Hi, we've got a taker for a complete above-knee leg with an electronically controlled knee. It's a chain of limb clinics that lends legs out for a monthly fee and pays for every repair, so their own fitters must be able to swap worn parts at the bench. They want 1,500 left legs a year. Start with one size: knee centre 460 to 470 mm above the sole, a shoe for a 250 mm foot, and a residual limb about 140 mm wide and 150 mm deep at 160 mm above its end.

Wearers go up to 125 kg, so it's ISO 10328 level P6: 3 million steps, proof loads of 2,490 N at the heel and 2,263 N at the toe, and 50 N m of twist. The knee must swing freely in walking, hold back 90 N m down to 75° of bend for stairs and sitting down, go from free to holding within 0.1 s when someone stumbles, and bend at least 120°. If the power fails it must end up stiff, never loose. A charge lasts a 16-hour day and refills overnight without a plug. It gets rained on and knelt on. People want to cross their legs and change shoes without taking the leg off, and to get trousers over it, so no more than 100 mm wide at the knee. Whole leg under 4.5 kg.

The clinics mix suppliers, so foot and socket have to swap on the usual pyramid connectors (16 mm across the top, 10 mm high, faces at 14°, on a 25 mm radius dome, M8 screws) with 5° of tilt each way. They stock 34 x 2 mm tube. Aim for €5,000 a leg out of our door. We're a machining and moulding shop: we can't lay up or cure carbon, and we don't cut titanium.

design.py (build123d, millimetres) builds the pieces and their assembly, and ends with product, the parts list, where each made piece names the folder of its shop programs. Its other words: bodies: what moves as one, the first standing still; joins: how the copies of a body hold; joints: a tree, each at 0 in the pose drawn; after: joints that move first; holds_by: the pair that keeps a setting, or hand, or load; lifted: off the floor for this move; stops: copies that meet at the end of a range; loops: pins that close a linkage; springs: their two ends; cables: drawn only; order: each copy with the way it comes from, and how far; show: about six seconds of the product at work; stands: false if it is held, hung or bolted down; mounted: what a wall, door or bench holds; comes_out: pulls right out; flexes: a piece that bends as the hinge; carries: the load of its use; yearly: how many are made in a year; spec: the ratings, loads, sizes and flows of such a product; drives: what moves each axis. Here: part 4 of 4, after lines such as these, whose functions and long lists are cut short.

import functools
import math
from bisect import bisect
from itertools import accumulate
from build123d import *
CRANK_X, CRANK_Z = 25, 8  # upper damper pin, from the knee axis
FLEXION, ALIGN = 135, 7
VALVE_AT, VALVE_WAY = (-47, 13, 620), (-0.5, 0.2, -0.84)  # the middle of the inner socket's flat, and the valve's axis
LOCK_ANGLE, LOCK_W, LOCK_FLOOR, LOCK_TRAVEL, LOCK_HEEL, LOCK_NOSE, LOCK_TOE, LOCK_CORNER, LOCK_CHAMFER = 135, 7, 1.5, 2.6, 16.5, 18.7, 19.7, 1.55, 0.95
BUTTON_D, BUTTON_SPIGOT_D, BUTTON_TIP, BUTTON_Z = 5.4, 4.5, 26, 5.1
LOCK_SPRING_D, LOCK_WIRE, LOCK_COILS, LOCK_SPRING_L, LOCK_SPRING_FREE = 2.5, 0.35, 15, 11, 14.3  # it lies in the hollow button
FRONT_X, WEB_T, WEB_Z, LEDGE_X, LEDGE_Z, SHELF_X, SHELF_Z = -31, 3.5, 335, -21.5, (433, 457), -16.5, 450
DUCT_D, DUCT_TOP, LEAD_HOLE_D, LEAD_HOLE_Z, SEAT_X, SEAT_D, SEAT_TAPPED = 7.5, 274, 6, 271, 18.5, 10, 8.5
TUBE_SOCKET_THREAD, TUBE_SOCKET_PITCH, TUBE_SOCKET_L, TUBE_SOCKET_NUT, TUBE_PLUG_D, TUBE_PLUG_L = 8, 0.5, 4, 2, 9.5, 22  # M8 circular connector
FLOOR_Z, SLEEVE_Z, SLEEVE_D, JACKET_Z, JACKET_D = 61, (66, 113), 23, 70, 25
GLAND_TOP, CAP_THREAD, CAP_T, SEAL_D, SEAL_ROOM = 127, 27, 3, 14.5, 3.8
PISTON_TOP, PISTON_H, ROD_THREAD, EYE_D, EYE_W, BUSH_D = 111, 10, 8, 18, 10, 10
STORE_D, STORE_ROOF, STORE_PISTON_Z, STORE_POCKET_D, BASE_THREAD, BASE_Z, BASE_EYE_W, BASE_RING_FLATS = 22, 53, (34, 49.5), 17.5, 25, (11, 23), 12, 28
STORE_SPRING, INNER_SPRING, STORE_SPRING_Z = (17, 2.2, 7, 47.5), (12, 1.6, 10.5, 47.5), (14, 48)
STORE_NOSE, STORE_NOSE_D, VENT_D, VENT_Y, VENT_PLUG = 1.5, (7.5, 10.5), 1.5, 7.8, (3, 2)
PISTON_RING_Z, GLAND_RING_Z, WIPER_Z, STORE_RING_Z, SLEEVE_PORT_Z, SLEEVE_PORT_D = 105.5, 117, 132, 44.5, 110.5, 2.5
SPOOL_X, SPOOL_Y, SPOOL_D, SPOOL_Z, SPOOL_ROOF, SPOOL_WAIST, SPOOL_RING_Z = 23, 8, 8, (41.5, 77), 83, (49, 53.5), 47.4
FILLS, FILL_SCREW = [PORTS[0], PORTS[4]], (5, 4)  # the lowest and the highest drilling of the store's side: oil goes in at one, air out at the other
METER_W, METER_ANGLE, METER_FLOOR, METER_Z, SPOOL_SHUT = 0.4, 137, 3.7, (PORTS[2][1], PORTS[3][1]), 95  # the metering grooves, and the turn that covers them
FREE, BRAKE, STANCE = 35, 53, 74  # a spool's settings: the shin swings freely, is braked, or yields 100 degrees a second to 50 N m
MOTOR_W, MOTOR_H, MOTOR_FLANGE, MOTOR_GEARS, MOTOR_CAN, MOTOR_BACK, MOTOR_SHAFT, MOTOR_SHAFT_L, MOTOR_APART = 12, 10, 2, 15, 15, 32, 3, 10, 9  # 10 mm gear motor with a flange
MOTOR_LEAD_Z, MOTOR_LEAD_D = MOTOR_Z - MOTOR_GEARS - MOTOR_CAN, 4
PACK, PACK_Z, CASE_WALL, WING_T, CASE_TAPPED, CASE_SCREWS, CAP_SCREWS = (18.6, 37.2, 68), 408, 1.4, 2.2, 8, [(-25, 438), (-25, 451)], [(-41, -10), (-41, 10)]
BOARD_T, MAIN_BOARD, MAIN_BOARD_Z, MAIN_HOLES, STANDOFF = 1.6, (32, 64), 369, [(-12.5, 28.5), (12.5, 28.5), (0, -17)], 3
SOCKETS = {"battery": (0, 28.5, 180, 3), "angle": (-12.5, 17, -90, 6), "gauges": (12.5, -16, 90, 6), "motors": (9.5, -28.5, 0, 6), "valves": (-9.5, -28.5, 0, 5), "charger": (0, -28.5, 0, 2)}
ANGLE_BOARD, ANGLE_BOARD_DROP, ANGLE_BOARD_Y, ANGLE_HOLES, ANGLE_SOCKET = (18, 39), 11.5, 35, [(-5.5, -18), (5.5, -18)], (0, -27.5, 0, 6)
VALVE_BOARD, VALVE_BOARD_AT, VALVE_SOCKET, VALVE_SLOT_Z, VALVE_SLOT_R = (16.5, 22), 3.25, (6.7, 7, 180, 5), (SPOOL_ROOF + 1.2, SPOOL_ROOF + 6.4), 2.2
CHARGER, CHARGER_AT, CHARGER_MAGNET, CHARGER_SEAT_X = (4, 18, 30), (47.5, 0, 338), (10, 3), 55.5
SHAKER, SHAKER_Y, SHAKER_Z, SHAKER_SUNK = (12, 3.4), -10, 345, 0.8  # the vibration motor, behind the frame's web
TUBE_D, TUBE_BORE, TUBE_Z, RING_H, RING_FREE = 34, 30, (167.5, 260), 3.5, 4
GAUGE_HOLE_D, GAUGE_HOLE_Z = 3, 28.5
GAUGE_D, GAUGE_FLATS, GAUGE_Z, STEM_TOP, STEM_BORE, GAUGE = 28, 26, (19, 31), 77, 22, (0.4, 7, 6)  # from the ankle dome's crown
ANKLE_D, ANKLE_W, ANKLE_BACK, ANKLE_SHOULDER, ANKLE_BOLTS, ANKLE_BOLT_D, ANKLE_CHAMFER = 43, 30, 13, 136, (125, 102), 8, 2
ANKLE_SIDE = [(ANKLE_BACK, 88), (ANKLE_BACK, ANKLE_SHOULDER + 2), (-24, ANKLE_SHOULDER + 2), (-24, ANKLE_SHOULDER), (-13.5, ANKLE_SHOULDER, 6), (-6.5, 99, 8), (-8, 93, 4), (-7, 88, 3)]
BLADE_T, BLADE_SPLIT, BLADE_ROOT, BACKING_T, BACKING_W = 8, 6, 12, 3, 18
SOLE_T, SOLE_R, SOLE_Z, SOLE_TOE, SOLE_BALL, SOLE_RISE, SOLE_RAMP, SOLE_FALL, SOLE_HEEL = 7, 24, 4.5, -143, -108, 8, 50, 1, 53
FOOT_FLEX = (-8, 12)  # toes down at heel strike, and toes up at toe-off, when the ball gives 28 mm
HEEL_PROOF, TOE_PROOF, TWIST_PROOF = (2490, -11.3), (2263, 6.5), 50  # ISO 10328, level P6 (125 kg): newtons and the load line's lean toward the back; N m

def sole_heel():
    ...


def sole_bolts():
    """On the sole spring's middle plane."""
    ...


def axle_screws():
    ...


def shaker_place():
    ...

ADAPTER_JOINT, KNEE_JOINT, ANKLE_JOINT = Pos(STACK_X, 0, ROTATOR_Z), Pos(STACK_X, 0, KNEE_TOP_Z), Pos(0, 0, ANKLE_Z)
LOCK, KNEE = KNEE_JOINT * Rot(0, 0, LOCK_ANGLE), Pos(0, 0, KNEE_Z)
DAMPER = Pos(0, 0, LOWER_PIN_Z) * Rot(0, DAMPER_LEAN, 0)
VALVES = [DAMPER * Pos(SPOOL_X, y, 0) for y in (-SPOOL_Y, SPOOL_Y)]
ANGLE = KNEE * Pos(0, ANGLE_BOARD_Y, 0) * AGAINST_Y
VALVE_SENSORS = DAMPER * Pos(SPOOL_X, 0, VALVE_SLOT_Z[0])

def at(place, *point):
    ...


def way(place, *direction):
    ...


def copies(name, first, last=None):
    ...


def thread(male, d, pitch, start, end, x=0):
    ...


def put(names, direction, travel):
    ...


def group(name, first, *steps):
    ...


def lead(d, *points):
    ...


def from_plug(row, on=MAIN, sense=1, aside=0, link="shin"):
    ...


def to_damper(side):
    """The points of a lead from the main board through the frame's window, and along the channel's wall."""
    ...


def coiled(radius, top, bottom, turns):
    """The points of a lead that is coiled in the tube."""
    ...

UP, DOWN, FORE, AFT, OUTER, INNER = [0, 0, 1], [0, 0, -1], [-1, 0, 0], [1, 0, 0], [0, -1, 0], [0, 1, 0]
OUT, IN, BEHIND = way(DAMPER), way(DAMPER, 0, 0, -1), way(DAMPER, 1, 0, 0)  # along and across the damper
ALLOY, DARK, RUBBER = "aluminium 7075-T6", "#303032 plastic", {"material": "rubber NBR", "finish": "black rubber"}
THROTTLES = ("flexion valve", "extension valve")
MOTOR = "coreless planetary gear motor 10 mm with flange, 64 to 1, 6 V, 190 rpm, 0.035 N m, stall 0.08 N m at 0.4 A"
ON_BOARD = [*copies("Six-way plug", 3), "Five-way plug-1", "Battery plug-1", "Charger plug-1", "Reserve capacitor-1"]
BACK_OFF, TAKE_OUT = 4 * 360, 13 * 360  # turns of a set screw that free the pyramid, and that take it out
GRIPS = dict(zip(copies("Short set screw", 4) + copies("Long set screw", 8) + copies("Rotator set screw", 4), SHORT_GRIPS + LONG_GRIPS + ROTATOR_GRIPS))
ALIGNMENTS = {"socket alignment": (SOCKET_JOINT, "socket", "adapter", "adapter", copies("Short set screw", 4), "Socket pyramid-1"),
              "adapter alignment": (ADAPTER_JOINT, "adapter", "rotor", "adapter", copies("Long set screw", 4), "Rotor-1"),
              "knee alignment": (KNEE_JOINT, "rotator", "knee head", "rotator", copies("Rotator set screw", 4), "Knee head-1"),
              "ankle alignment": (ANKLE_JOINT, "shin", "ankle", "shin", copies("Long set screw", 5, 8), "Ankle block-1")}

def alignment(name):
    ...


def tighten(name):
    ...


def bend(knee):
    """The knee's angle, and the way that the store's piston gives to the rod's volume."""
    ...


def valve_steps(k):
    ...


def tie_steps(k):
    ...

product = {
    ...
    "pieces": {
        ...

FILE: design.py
        # Drawn as set: its ball has spread the sleeve into the wall, which holds and seals it
        "Port plug": {"bought": "ball expander sealing plug 4 x 4, 350 bar", "material": "stainless steel 303", "finish": "stainless steel", "grams": 0.33},
        # It sees the store's 6 to 11 bar. Its taper of 1 in 16 is drawn parallel
        "Fill screw": {"bought": "taper screw plug M5 x 0.8 x 4 with hexagon socket, as DIN 906", "material": "steel", "finish": "zinc steel", "grams": 0.5, "threads": [thread(True, FILL_SCREW[0], 0.8, 0, -FILL_SCREW[1])]},
        "Bleed screw": {"bought": "ISO7380 M4x6", "finish": "stainless steel"},
        "Valve motor": {"bought": MOTOR, "material": "steel and copper", "finish": "nickel", "grams": 12.5,
                        "threads": [thread(False, 1.6, 0.35, 0, -MOTOR_FLANGE, x) for x in (-MOTOR_APART / 2, MOTOR_APART / 2)]},
        "Motor shaft": {"bought": MOTOR, "material": "steel", "finish": "bright steel", "grams": 1.2},
        "Vibration motor": {"bought": "sealed coin vibration motor 12 x 3.4, 3 V 80 mA, with leads", "material": "steel and copper", "finish": "nickel", "grams": 1.7},
        "Motor screw": {"bought": "ISO4762 M1.6x3"},
        "Plate screw": {"bought": "ISO4762 M3x8"},
        "Reserve capacitor": {"bought": "three-cell supercapacitor module 0.33 F 9 V, 28 x 17 x 7", "material": "carbon cells in a steel can", "finish": "zinc steel", "grams": 5},
        "Board screw": {"bought": "ISO7380 M2.5x12"},
        "Sensor screw": {"bought": "ISO7380 M2.5x14"},
        # Each plug is drawn in one with its socket, and only the socket is soldered
        "Six-way plug": {"bought": "JST SH socket SM06B-SRSS-TB with plug, 6 ways, 1 A", "material": "PA6", "finish": "white plastic", "grams": 0.2},
        "Angle plug": {"bought": "JST SH socket SM06B-SRSS-TB with plug, 6 ways, 1 A", "material": "PA6", "finish": "white plastic", "grams": 0.2},
        "Five-way plug": {"bought": "JST SH socket SM05B-SRSS-TB with plug, 5 ways, 1 A", "material": "PA6", "finish": "white plastic", "grams": 0.2},
        "Valve plug": {"bought": "JST SH socket SM05B-SRSS-TB with plug, 5 ways, 1 A", "material": "PA6", "finish": "white plastic", "grams": 0.2},
        "Battery plug": {"bought": "JST SH socket SM03B-SRSS-TB with plug, 3 ways, 1 A", "material": "PA6", "finish": "white plastic", "grams": 0.1},
        "Charger plug": {"bought": "JST SH socket SM02B-SRSS-TB with plug, 2 ways, 1 A", "material": "PA6", "finish": "white plastic", "grams": 0.1},
        "Battery": {"bought": "sealed lithium-ion battery pack 2S 18650, 7.4 V 2.6 Ah, IP67, with protection circuit and thermistor", "material": "lithium-ion cells, potted in a sleeve", "finish": "blue plastic", "grams": 98},
        "Charging receiver": {"bought": "potted inductive charging receiver with 2S lithium charger, 8.4 V 0.5 A", "material": "ferrite, copper and FR4", "finish": "black plastic", "grams": 8},
        "Strain gauge": {"bought": "foil strain gauge, full bridge, 1000 ohm", "material": "polyimide", "finish": "orange plastic", "grams": 0.02},
        "Lead bush": {"bought": "ribbed rubber push-in grommet, hole 6, bore 2.4", **RUBBER, "grams": 0.3},
        "Tube socket": {"bought": "M8 panel connector, 6 ways, IP67, thread M8 x 0.5", "material": "brass C360", "finish": "nickel", "grams": 4, "threads": [thread(True, TUBE_SOCKET_THREAD, TUBE_SOCKET_PITCH, 0, TUBE_SOCKET_L)]},
        "Tube plug": {"bought": "M8 snap-on cable connector, 6 ways, IP67, moulded", "material": "TPU", "finish": "black rubber", "grams": 2},
        "Case screw": {"bought": "ISO7380 M3x8"},
        "Insert": {"bought": "INSERT M3x4"},
        "Short cover screw": {"bought": "ISO7380 M3x6", "finish": "blackened steel"},
        "Long cover screw": {"bought": "ISO7380 M3x10", "finish": "blackened steel"},
        "Ankle bolt": {"bought": "ISO4017 M8x25"},
        "Ankle washer": {"bought": "ISO7089 M8"},
        "Sole bolt": {"bought": "ISO7380 M6x25"},
        "Sole washer": {"bought": "ISO7089 M6"},
        "Sole nut": {"bought": "ISO7040 M6"},
    },
    "bodies": {
        "socket": ["Inner socket-1", "Socket frame-1", "Suction valve-1", "Valve ring-1", "Valve nut-1", *copies("Binding post", 2), *copies("Post seal", 2), *copies("Post washer", 2), *copies("Post screw", 2),
                   "Anchor-1", *copies("Anchor spacer", 4), "Anchor washer-1", *copies("Anchor screw", 4), "Pinch screw-1", "Socket pyramid-1"],
        "adapter": ["Double adapter-1"],
        "rotor": ["Rotor-1"],
        "rotator": ["Rotator body-1", "Rotator ring-1", "Lock spring-1"],
        "lock": ["Lock slide-1", "Lock button-1"],
        "knee head": ["Knee head-1", "Axle-1", *copies("Axle screw", 2), "Magnet holder-1", "Magnet-1", "Upper pin-1"],
        "shin": ["Frame-1", "Bumper-1", "Axle cap-1", "Lower pin-1", "Lead bush-1", "Pinch screw-2", *copies("Knee bush", 2), "Main board-1", "Reserve capacitor-1", "Board tray-1", "Board lid-1", *copies("Board screw", 3), *copies("Six-way plug", 3),
                 "Five-way plug-1", "Sound membrane-1", "Vibration motor-1", "Angle plug-1", "Battery plug-1", "Charger plug-1", "Angle board-1", "Sensor mount-1", *copies("Sensor screw", 2), "Battery-1", "Battery case-1", *copies("Case screw", 4), "Charging receiver-1",
                 "Outer cover-1", "Inner cover-1", "Shin plate-1", "Calf cover-1", "Knee cap-1", *copies("Insert", 4), *copies("Short cover screw", 4), *copies("Long cover screw", 3),
                 "Charger magnet-1", "Tube socket-1", "Tube plug-1", "Tube-1", "Tube ring-1", "Tube receiver-1", *copies("Strain gauge", 2)],
        "damper": ["Cylinder-1", "Cylinder liner-1", "Gland-1", "Gland ring-1", "Rod seal-1", "Gland cap-1", "Wiper ring-1", "Store spring-1", "Inner spring-1", "Base cap-1", "Base ring-1", "Lower bush-1", *copies("Check valve", 2),
                   "Relief valve-1", *copies("Port plug", 3), *copies("Fill screw", 2), "Bleed screw-1", "Motor plate-1", *copies("Valve motor", 2), *copies("Motor screw", 4), *copies("Plate screw", 2), "Motor case-1",
                   "Store liner-1", "Vent plug-1", *copies("Valve sleeve", 2), "Valve board-1", "Valve plug-1", "Valve cap-1"],
        "rod": ["Rod-1", "Upper bush-1", "Piston-1", "Piston ring-1"],
        "store": ["Store piston-1", "Store ring-1"],
        "flexion spool": ["Spool-1", "Spool ring-1", "Spool magnet-1", "Motor shaft-1"],
        "extension spool": ["Spool-2", "Spool ring-2", "Spool magnet-2", "Motor shaft-2"],
        "ankle": ["Ankle block-1", "Backing plate-1", *copies("Ankle washer", 2), *copies("Ankle bolt", 2)],
        "foot": ["Main spring-1", "Sole spring-1", *copies("Heel wedge", 2), *copies("Sole bolt", 2), *copies("Sole washer", 2), *copies("Sole nut", 2), "Foot shell-1"],
        **{copy.lower(): [copy] for copy in GRIPS},
    },
    # Set screws, ankle bolts, anchor screws, the piston, the gland cap and the rotator's ring go in with threadlocker, and the valve sleeves and both liners with retaining compound, which seals them
    "joins": [
        ["Anchor-1", "Socket pyramid-1", "clamp"], ["Lock button-1", "Lock slide-1", "glue"],
        *[[part, "Socket frame-1", "glue"] for part in ["Anchor washer-1", *copies("Anchor spacer", 4)]],  # bedded in epoxy, which fills the draft of their seats
        *[[part, "Cylinder-1", "press"] for part in ["Store liner-1", *copies("Valve sleeve", 2)]], ["Vent plug-1", "Base cap-1", "press"], *[[f"Spool magnet-{k}", f"Spool-{k}", "glue"] for k in (1, 2)],
        ["Valve board-1", "Cylinder-1", "glue"], ["Valve plug-1", "Valve board-1", "solder"], ["Vibration motor-1", "Frame-1", "glue"], ["Sound membrane-1", "Board lid-1", "glue"],
        ["Magnet holder-1", "Axle-1", "glue"], ["Magnet-1", "Magnet holder-1", "glue"], ["Upper pin-1", "Knee head-1", "press"], ["Lower pin-1", "Frame-1", "press"],
        *[[bush, "Frame-1", "press"] for bush in copies("Knee bush", 2)], ["Axle cap-1", "Frame-1", "press"], ["Bumper-1", "Frame-1", "press"], ["Lead bush-1", "Frame-1", "press"], ["Tube plug-1", "Tube socket-1", "snap"],
        ["Cylinder liner-1", "Cylinder-1", "press"], ["Rod seal-1", "Gland-1", "press"], ["Upper bush-1", "Rod-1", "press"], ["Lower bush-1", "Base cap-1", "press"], *[[valve, "Cylinder-1", "press"] for valve in ["Relief valve-1", *copies("Check valve", 2), *copies("Port plug", 3)]],
        *[[fill, "Cylinder-1", "glue"] for fill in [*copies("Fill screw", 2), "Bleed screw-1"]], ["Motor case-1", "Motor plate-1", "glue"], ["Valve cap-1", "Cylinder-1", "glue"], ["Board lid-1", "Board tray-1", "glue"],  # sealant
        *[[part, "Main board-1", "solder"] for part in ON_BOARD], ["Angle plug-1", "Angle board-1", "solder"],
        # The knurled inserts are melted in
        ["Insert-1", "Battery case-1", "press"], ["Insert-2", "Battery case-1", "press"], ["Insert-3", "Outer cover-1", "press"], ["Insert-4", "Inner cover-1", "press"],
        ["Charging receiver-1", "Calf cover-1", "glue"], ["Charger magnet-1", "Calf cover-1", "glue"],
        ["Frame-1", "Tube-1", "clamp"], ["Tube-1", "Tube receiver-1", "glue"], *[[gauge, "Tube receiver-1", "glue"] for gauge in copies("Strain gauge", 2)],
        *[[wedge, "Sole spring-1", "glue"] for wedge in copies("Heel wedge", 2)], ["Foot shell-1", "Sole spring-1", "snap"],  # the shell is stretched over toe and heel
    ],
    "joints": [
        alignment("socket alignment"),
        alignment("adapter alignment"),
        {"name": "rotation", "type": "hinge", "on": "rotor", "moves": "rotator", "at": at(KNEE_JOINT), "axis": UP, "after": {"lock button": LOCK_TRAVEL}, "holds_by": ["Lock slide-1", "Rotor-1"]},
        {"name": "lock button", "type": "slide", "on": "rotator", "moves": "lock", "at": at(LOCK, BUTTON_TIP, 0, BUTTON_Z), "axis": way(LOCK, -1, 0, 0), "range": [0, LOCK_TRAVEL]},
        alignment("knee alignment"),
        {"name": "knee", "type": "hinge", "on": "knee head", "moves": "shin", "at": at(KNEE), "axis": OUTER, "range": [0, FLEXION], "holds_by": "load", "lifted": True},
        {"name": "damper swing", "type": "hinge", "on": "shin", "moves": "damper", "at": at(DAMPER), "axis": INNER},
        {"name": "damper stroke", "type": "slide", "on": "damper", "moves": "rod", "at": at(DAMPER, 0, 0, GLAND_TOP), "axis": IN},
        {"name": "oil store", "type": "slide", "on": "damper", "moves": "store", "at": at(DAMPER, 0, 0, STORE_RING_Z), "axis": IN, "range": [STORE_PISTON_Z[1] + STORE_NOSE - STORE_ROOF, STORE_PISTON_Z[0] - BASE_Z[1]], "holds_by": "load"},
        {"name": "flexion valve", "type": "hinge", "on": "damper", "moves": "flexion spool", "at": at(VALVES[0], 0, 0, SPOOL_RING_Z), "axis": OUT, "range": [0, SPOOL_SHUT]},
        {"name": "extension valve", "type": "hinge", "on": "damper", "moves": "extension spool", "at": at(VALVES[1], 0, 0, SPOOL_RING_Z), "axis": OUT, "range": [0, SPOOL_SHUT]},
        alignment("ankle alignment"),
        # Both springs bend along their length
        {"name": "foot spring", "type": "hinge", "on": "ankle", "moves": "foot", "at": [ANKLE_BACK + BLADE_T / 2, 0, ANKLE_SIDE[0][1]], "axis": INNER, "range": list(FOOT_FLEX), "flexes": "Main spring-1", "lifted": True},
        *[{"name": copy.lower(), "type": "screw", "on": holder, "moves": copy.lower(), "at": at(GRIPS[copy]), "axis": way(GRIPS[copy]), "pitch": 1.25, "range": [0, TAKE_OUT], "comes_out": True}
          for _, _, _, holder, screws, _ in ALIGNMENTS.values() for copy in screws],
    ],
    "stops": [{"joint": "knee", "at": 0, "between": ["Knee head-1", "Bumper-1"]}, {"joint": "knee", "at": FLEXION, "between": ["Knee head-1", "Frame-1"]},
              *[{"joint": joint, "at": end, "between": [f"Spool-{k}", "Motor plate-1"]} for k, joint in enumerate(THROTTLES, 1) for end in (0, SPOOL_SHUT)]],
    "loops": [{"between": ["rod", "knee head"], "at": at(KNEE, CRANK_X, 0, CRANK_Z), "axis": INNER}],
    "springs": [
        {"copy": "Lock spring-1", "from": ["rotator", at(LOCK, LOCK_HEEL - LOCK_TRAVEL, 0, BUTTON_Z)], "to": ["lock", at(LOCK, LOCK_HEEL - LOCK_TRAVEL + LOCK_SPRING_L, 0, BUTTON_Z)]},
        *[{"copy": copy, "from": ["damper", at(DAMPER, 0, 0, STORE_SPRING_Z[0])], "to": ["store", at(DAMPER, 0, 0, STORE_SPRING_Z[1])]} for copy in ("Store spring-1", "Inner spring-1")],
    ],
    # No motor bends the knee: the wearer's hip swings it, and the two throttles meter the damper's oil
    # A Hall chip over each spool reads its true angle, so the spools work between 35 and 85 degrees and never run on their stops; a spool that doesn't follow sets off the warning
    # At rated torque a spool turns 640 degrees a second: from free to stance in 0.06 s. The flexion valve is free only while the shin swings back, and stands at stance for all of the forward swing
    "drives": [{"joint": joint, "by": [f"Valve motor-{k}", f"Motor shaft-{k}"], "rated": 0.035, "peak": 0.08, "speed": 1140} for k, joint in enumerate(THROTTLES, 1)],
    # Rails: 7.4 V, 1 A from the battery (plug J1, with its thermistor) through the 1 A fuse F1 and diode D2; 3.3 V, 0.03 A from regulator U1; 8.4 V, 0.5 A from the charging receiver (J6) through diode D1
    # The sensors' 3.3 V, 0.045 A, come from regulator U6, which the controller switches off when the leg lies still: it then draws 0.15 mA, two years on a charge, until the inertial sensor U3 wakes it
    # Flexion and extension motor, 0.4 A at stall: bridges A and B of U4, by the four-core lead from J4. Vibration motor, 0.08 A: transistor Q2, by the twin lead from J4. Beeper, 0.1 A: transistor Q1
    # Spool angles and oil temperature: the valve board, by the five-core lead from J5. From 75 C the knee warns, and from 90 C it stays at stance
    # Knee angle: the Hall chip on the angle board, by SPI through the six-core lead from J2. Load and ankle moment: two full bridges on the 24-bit converter U5 (gain 128), by the six-core lead from J3 and the tube's plug
    # There is no brake and no stop button: if the battery, its plug or the fuse fails, the reserve capacitor (0.4 C from a run-down pack) turns the flexion valve to stance (0.02 C), and beeps and shakes for a second
    # The main board and the motors lie in cases that are closed with sealant, the angle and valve boards are potted, and the sealant holds the plugs in
    "cables": [
        *[lead(0.9, from_plug(SOCKETS["battery"], aside=y), ("shin", [FRONT_X - STANDOFF - BOARD_T - 1.5, 2 * y, PACK_Z], UP)) for y in (-1, 0, 1)],
        lead(2.4, from_plug(SOCKETS["angle"]), ("shin", [-27, 26.5, 390], [1, 0.15, 0.5]), ("shin", [-8, 30, 408], [0.6, 0.15, 1]), from_plug(ANGLE_SOCKET, ANGLE, -1)),
        lead(2.4, from_plug(SOCKETS["gauges"]), ("shin", [-27, -27, 347], [0.8, -0.1, -1]), ("shin", [-12, -27, 300], [0.2, 0, -1]), ("shin", [-3, -27, LEAD_HOLE_Z + 9], [0.5, 0, -1]), ("shin", [0, -19, LEAD_HOLE_Z], INNER),
             ("shin", [0, -7, LEAD_HOLE_Z], INNER), ("shin", [0, 0, TUBE_Z[1] + TUBE_SOCKET_L], DOWN)),
        # Coiled, so that the tube comes out far enough to be unplugged
        lead(2.4, ("shin", [0, 0, TUBE_Z[1] - TUBE_SOCKET_NUT - TUBE_PLUG_L], DOWN), *coiled(8.5, 220, 206, 2), ("shin", [0, 0, 188], DOWN), ("shin", at(ANKLE_JOINT, -GAUGE_FLATS / 2, 0, GAUGE_HOLE_Z), FORE)),
        lead(1.2, ("shin", [0, 0, 188], DOWN), ("shin", at(ANKLE_JOINT, GAUGE_FLATS / 2, 0, GAUGE_HOLE_Z), AFT)),
        lead(2.4, from_plug(SOCKETS["motors"], aside=-0.45), *to_damper(-1), ("damper", at(DAMPER, 10, -17.7, 14), way(DAMPER, 1, 0, -0.5)), ("damper", at(DAMPER, SPOOL_X, -SPOOL_Y - 3, MOTOR_LEAD_Z - 0.5), [0.3, 1, -0.1])),
        lead(1.2, *[("damper", at(DAMPER, SPOOL_X, y, MOTOR_LEAD_Z - 1), INNER) for y in (-SPOOL_Y - 3, SPOOL_Y)]),
        lead(0.9, from_plug(SOCKETS["motors"], aside=1.2), ("shin", [-31.5, -10.5, 328], AFT), ("shin", at(shaker_place(), SHAKER[0] / 2, 0, SHAKER[1] - 1), UP)),
        lead(2.4, from_plug(SOCKETS["valves"]), *to_damper(1), ("damper", at(DAMPER, 12, 17.7, 28), way(DAMPER, 1, 0, 0.8)), ("damper", at(DAMPER, 26, 17.7, 60), way(DAMPER, 0.2, 0, 1)),
             ("damper", at(VALVE_SENSORS, VALVE_SOCKET[0], 19, -6), OUT), from_plug(VALVE_SOCKET, VALVE_SENSORS, -1, link="damper")),
        *[lead(0.9, from_plug(SOCKETS["charger"], aside=k), ("shin", [-27, 5, 328 + k], [1, 0.8, -0.2]), ("shin", [-8, 17.7, 324 + k], AFT), ("shin", [32, 17.7, 318 + k], AFT),
               ("shin", [CHARGER_AT[0] - 1, 6 + 3 * k, CHARGER_AT[2] - CHARGER[2] / 2], [0.3, -0.5, 1])) for k in (-0.5, 0.5)],
    ],
    "order": [
        {"put": ["Socket frame-1"]},
        group("anchor", "Anchor-1", put("Socket pyramid-1", DOWN, 15), put("Pinch screw-1", OUTER, 20)),
        put("@anchor", DOWN, 20), put(copies("Anchor spacer", 4), UP, 330), put("Anchor washer-1", UP, 330), put(copies("Anchor screw", 4), UP, 330), put("Inner socket-1", UP, 330),
        group("valve", "Suction valve-1", put("Valve ring-1", list(VALVE_WAY), 25)),
        {"put": ["@valve"], "path": [[-28 * v for v in VALVE_WAY], [0, 0, 300]]}, put("Valve nut-1", list(VALVE_WAY), 12), *tie_steps(1), *tie_steps(2),
        put("Double adapter-1", DOWN, 20), *tighten("socket alignment"),
        group("rotation adapter", "Rotator body-1", put("Lock slide-1", UP, 20), group("button", "Lock button-1", put("Lock spring-1", way(LOCK, -1, 0, 0), 10)), put("@button", way(LOCK, 1, 0, 0), 12),
              put("Rotor-1", UP, 12), put("Rotator ring-1", UP, 30)),
        put("@rotation adapter", DOWN, 20), *tighten("adapter alignment"),
        group("knee", "Frame-1",
              put("Knee bush-1", INNER, 12), put("Knee bush-2", OUTER, 12), put("Bumper-1", UP, 30), put("Tube socket-1", DOWN, 50), put("Vibration motor-1", AFT, 60),

              group("damper", "Cylinder-1",
                    put(["Relief valve-1", "Check valve-1"], OUT, 85), put("Check valve-2", BEHIND, 25), put(copies("Port plug", 3), BEHIND, 6), put("Cylinder liner-1", OUT, 70),
                    put("Store liner-1", IN, 36), put(copies("Valve sleeve", 2), IN, 46),
                    group("rod", "Rod-1", put("Upper bush-1", INNER, 12),
                          group("cap", "Gland cap-1", put("Wiper ring-1", OUT, 8)), put("@cap", IN, 40),
                          group("gland", "Gland-1", put("Rod seal-1", OUT, 8), put("Gland ring-1", IN, 8)), put("@gland", IN, 30),
                          group("piston", "Piston-1", put("Piston ring-1", IN, 8)), put("@piston", IN, 12)),
                    put("@rod", OUT, 35),
                    group("store", "Store piston-1", put("Store ring-1", OUT, 10)), put("@store", IN, 40), put("Store spring-1", IN, 35), put("Inner spring-1", IN, 35),
                    group("base", "Base cap-1", put("Lower bush-1", INNER, 14), put("Vent plug-1", IN, 24), put("Base ring-1", OUT, 12)), put("@base", IN, 12),
                    group("valves", "Motor plate-1", put(["Valve motor-1", "Motor shaft-1"], IN, 12), put(["Valve motor-2", "Motor shaft-2"], IN, 12), put(copies("Motor screw", 4), OUT, 12), *valve_steps(2), *valve_steps(1)),
                    put("@valves", IN, 45), put(copies("Plate screw", 2), IN, 40), put("Motor case-1", IN, 36), put(copies("Fill screw", 2), BEHIND, 6), put("Bleed screw-1", OUTER, 8),
                    group("valve board", "Valve board-1", put("Valve plug-1", OUT, 5)), put("@valve board", BEHIND, 18), put("Valve cap-1", BEHIND, 6)),
              group("head", "Knee head-1", put("@damper", BEHIND, 25), put("Upper pin-1", INNER, 30)),
              put("@head", AFT, 80), put("Lower pin-1", INNER, 50),
              group("axle", "Axle-1", put("Magnet holder-1", INNER, 6), put("Magnet-1", INNER, 4)), put("@axle", INNER, 62), put(copies("Axle screw", 2), way(axle_screws()[0]), 70), put("Axle cap-1", OUTER, 8),
              put("Sensor mount-1", INNER, 12), group("angle board", "Angle board-1", put("Angle plug-1", OUTER, 5)), put("@angle board", INNER, 8), put(copies("Sensor screw", 2), INNER, 16),
              put("Board tray-1", FORE, 6),
              group("main board", "Main board-1", put(ON_BOARD, FORE, 5)), put("@main board", FORE, 8), put("Board lid-1", FORE, 14), put(copies("Board screw", 3), FORE, 14), put("Sound membrane-1", FORE, 8),
              group("battery", "Battery case-1", put(copies("Insert", 2), UP, 6), put("Battery-1", AFT, 35)), put("@battery", FORE, 15), put(copies("Case screw", 2), OUTER, 10), put(copies("Case screw", 3, 4), INNER, 10),
              group("tube adapter", "Tube receiver-1", put("Tube ring-1", UP, 67), put("Strain gauge-1", FORE, 4), put("Strain gauge-2", AFT, 4), put("Tube-1", UP, 64)),
              put("Tube plug-1", DOWN, 45), put("@tube adapter", DOWN, 45), put("Pinch screw-2", INNER, 25), put("Lead bush-1", OUTER, 14),
              group("outer cover", "Outer cover-1", put("Insert-3", AFT, 6)), put("@outer cover", OUTER, 40),
              group("inner cover", "Inner cover-1", put("Insert-4", AFT, 6)), put("@inner cover", INNER, 40),
              put("Shin plate-1", FORE, 30), put(copies("Long cover screw", 2), FORE, 25),
              group("calf", "Calf cover-1", put("Charger magnet-1", FORE, 12), put("Charging receiver-1", FORE, 12)), put("@calf", AFT, 30), put([*copies("Short cover screw", 3, 4), "Long cover screw-3"], AFT, 20),
              put("Knee cap-1", UP, 110), put(copies("Short cover screw", 2), UP, 10)),
        put("@knee", DOWN, 20), *tighten("knee alignment"),
        group("foot", "Main spring-1",
              put("Ankle block-1", FORE, 20),
              put("Backing plate-1", AFT, 6), put(copies("Ankle washer", 2), AFT, 4), put(copies("Ankle bolt", 2), AFT, 28),
              group("sole", "Sole spring-1", put(copies("Heel wedge", 2), UP, 10)), put("@sole", DOWN, 20),
              put(copies("Sole bolt", 2), way(sole_bolts()[0], 0, 0, -1), 25), put(copies("Sole washer", 2), way(sole_bolts()[0]), 12), put(copies("Sole nut", 2), way(sole_bolts()[0]), 10),
              put("Foot shell-1", DOWN, 90)),
        put("@foot", DOWN, 20), *tighten("ankle alignment"),
    ],
    "show": [
        {"move": {"flexion valve": STANCE, "extension valve": FREE}, "seconds": 0.2},
        {"move": {**bend(15), "foot spring": FOOT_FLEX[0]}, "seconds": 0.4},
        {"move": {**bend(3), "foot spring": FOOT_FLEX[1]}, "seconds": 0.6},
        {"move": {"flexion valve": FREE}, "seconds": 0.12},
        {"move": {**bend(58), "foot spring": 0, "flexion valve": BRAKE}, "seconds": 0.5},
        {"move": {"flexion valve": STANCE}, "seconds": 0.1},
        {"move": {**bend(0), "extension valve": BRAKE}, "seconds": 0.6},
        {"move": {**bend(100), "flexion valve": STANCE + 4, "extension valve": FREE}, "seconds": 1.2},
        {"move": {"lock button": LOCK_TRAVEL}, "seconds": 0.2},
        {"move": {"rotation": 90}, "seconds": 0.8},
        {"move": {"rotation": 0}, "seconds": 0.7},
        {"move": {"lock button": 0}, "seconds": 0.2},
        {"move": {**bend(0), "flexion valve": STANCE}, "seconds": 0.8},
    ],
    "carries": [{"on": ["Sole spring-1"], "newtons": 1230, "way": UP}],  # the floor's push on a wearer of 125 kg
    "spec": {
        "grams": 3700,  # an estimate: knee 1700, foot 650, socket 900, adapters 450
        "volts": 7.4,
        # The proof loads at toe and heel (the cyclic ones are 1450 and 1580 N), the proof twist, and the relief valve's pressure
        "loads": [*[{"on": "Sole spring-1", "newtons": newtons, "way": way(Rot(0, lean, 0)), "at": point}
                    for (newtons, lean), point in ((TOE_PROOF, [-115, 0, SOLE_Z]), (HEEL_PROOF, at(sole_heel().location, 88, 0, -SOLE_T / 2)))],
                  {"joint": "rotation", "newton_metres": TWIST_PROOF}, {"in": "Cylinder-1", "bar": 200}],
        "flows": [{"of": "hydraulic oil", "bar": 200, "in": at(DAMPER, 0, 0, FLOOR_Z + 3), "out": at(DAMPER, 8, 0, STORE_ROOF - 2), "open": {"flexion valve": 0}, "shut": {"flexion valve": SPOOL_SHUT}, "bore": 1},
                  {"of": "hydraulic oil", "bar": 60, "in": at(DAMPER, 7.5, 0, PISTON_TOP + 1), "out": at(DAMPER, 8, 0, STORE_ROOF - 2), "open": {"extension valve": 0}, "shut": {"extension valve": SPOOL_SHUT}, "bore": 0.8}],
    },
    "stands": False,
    "mounted": ["Inner socket-1"],
}
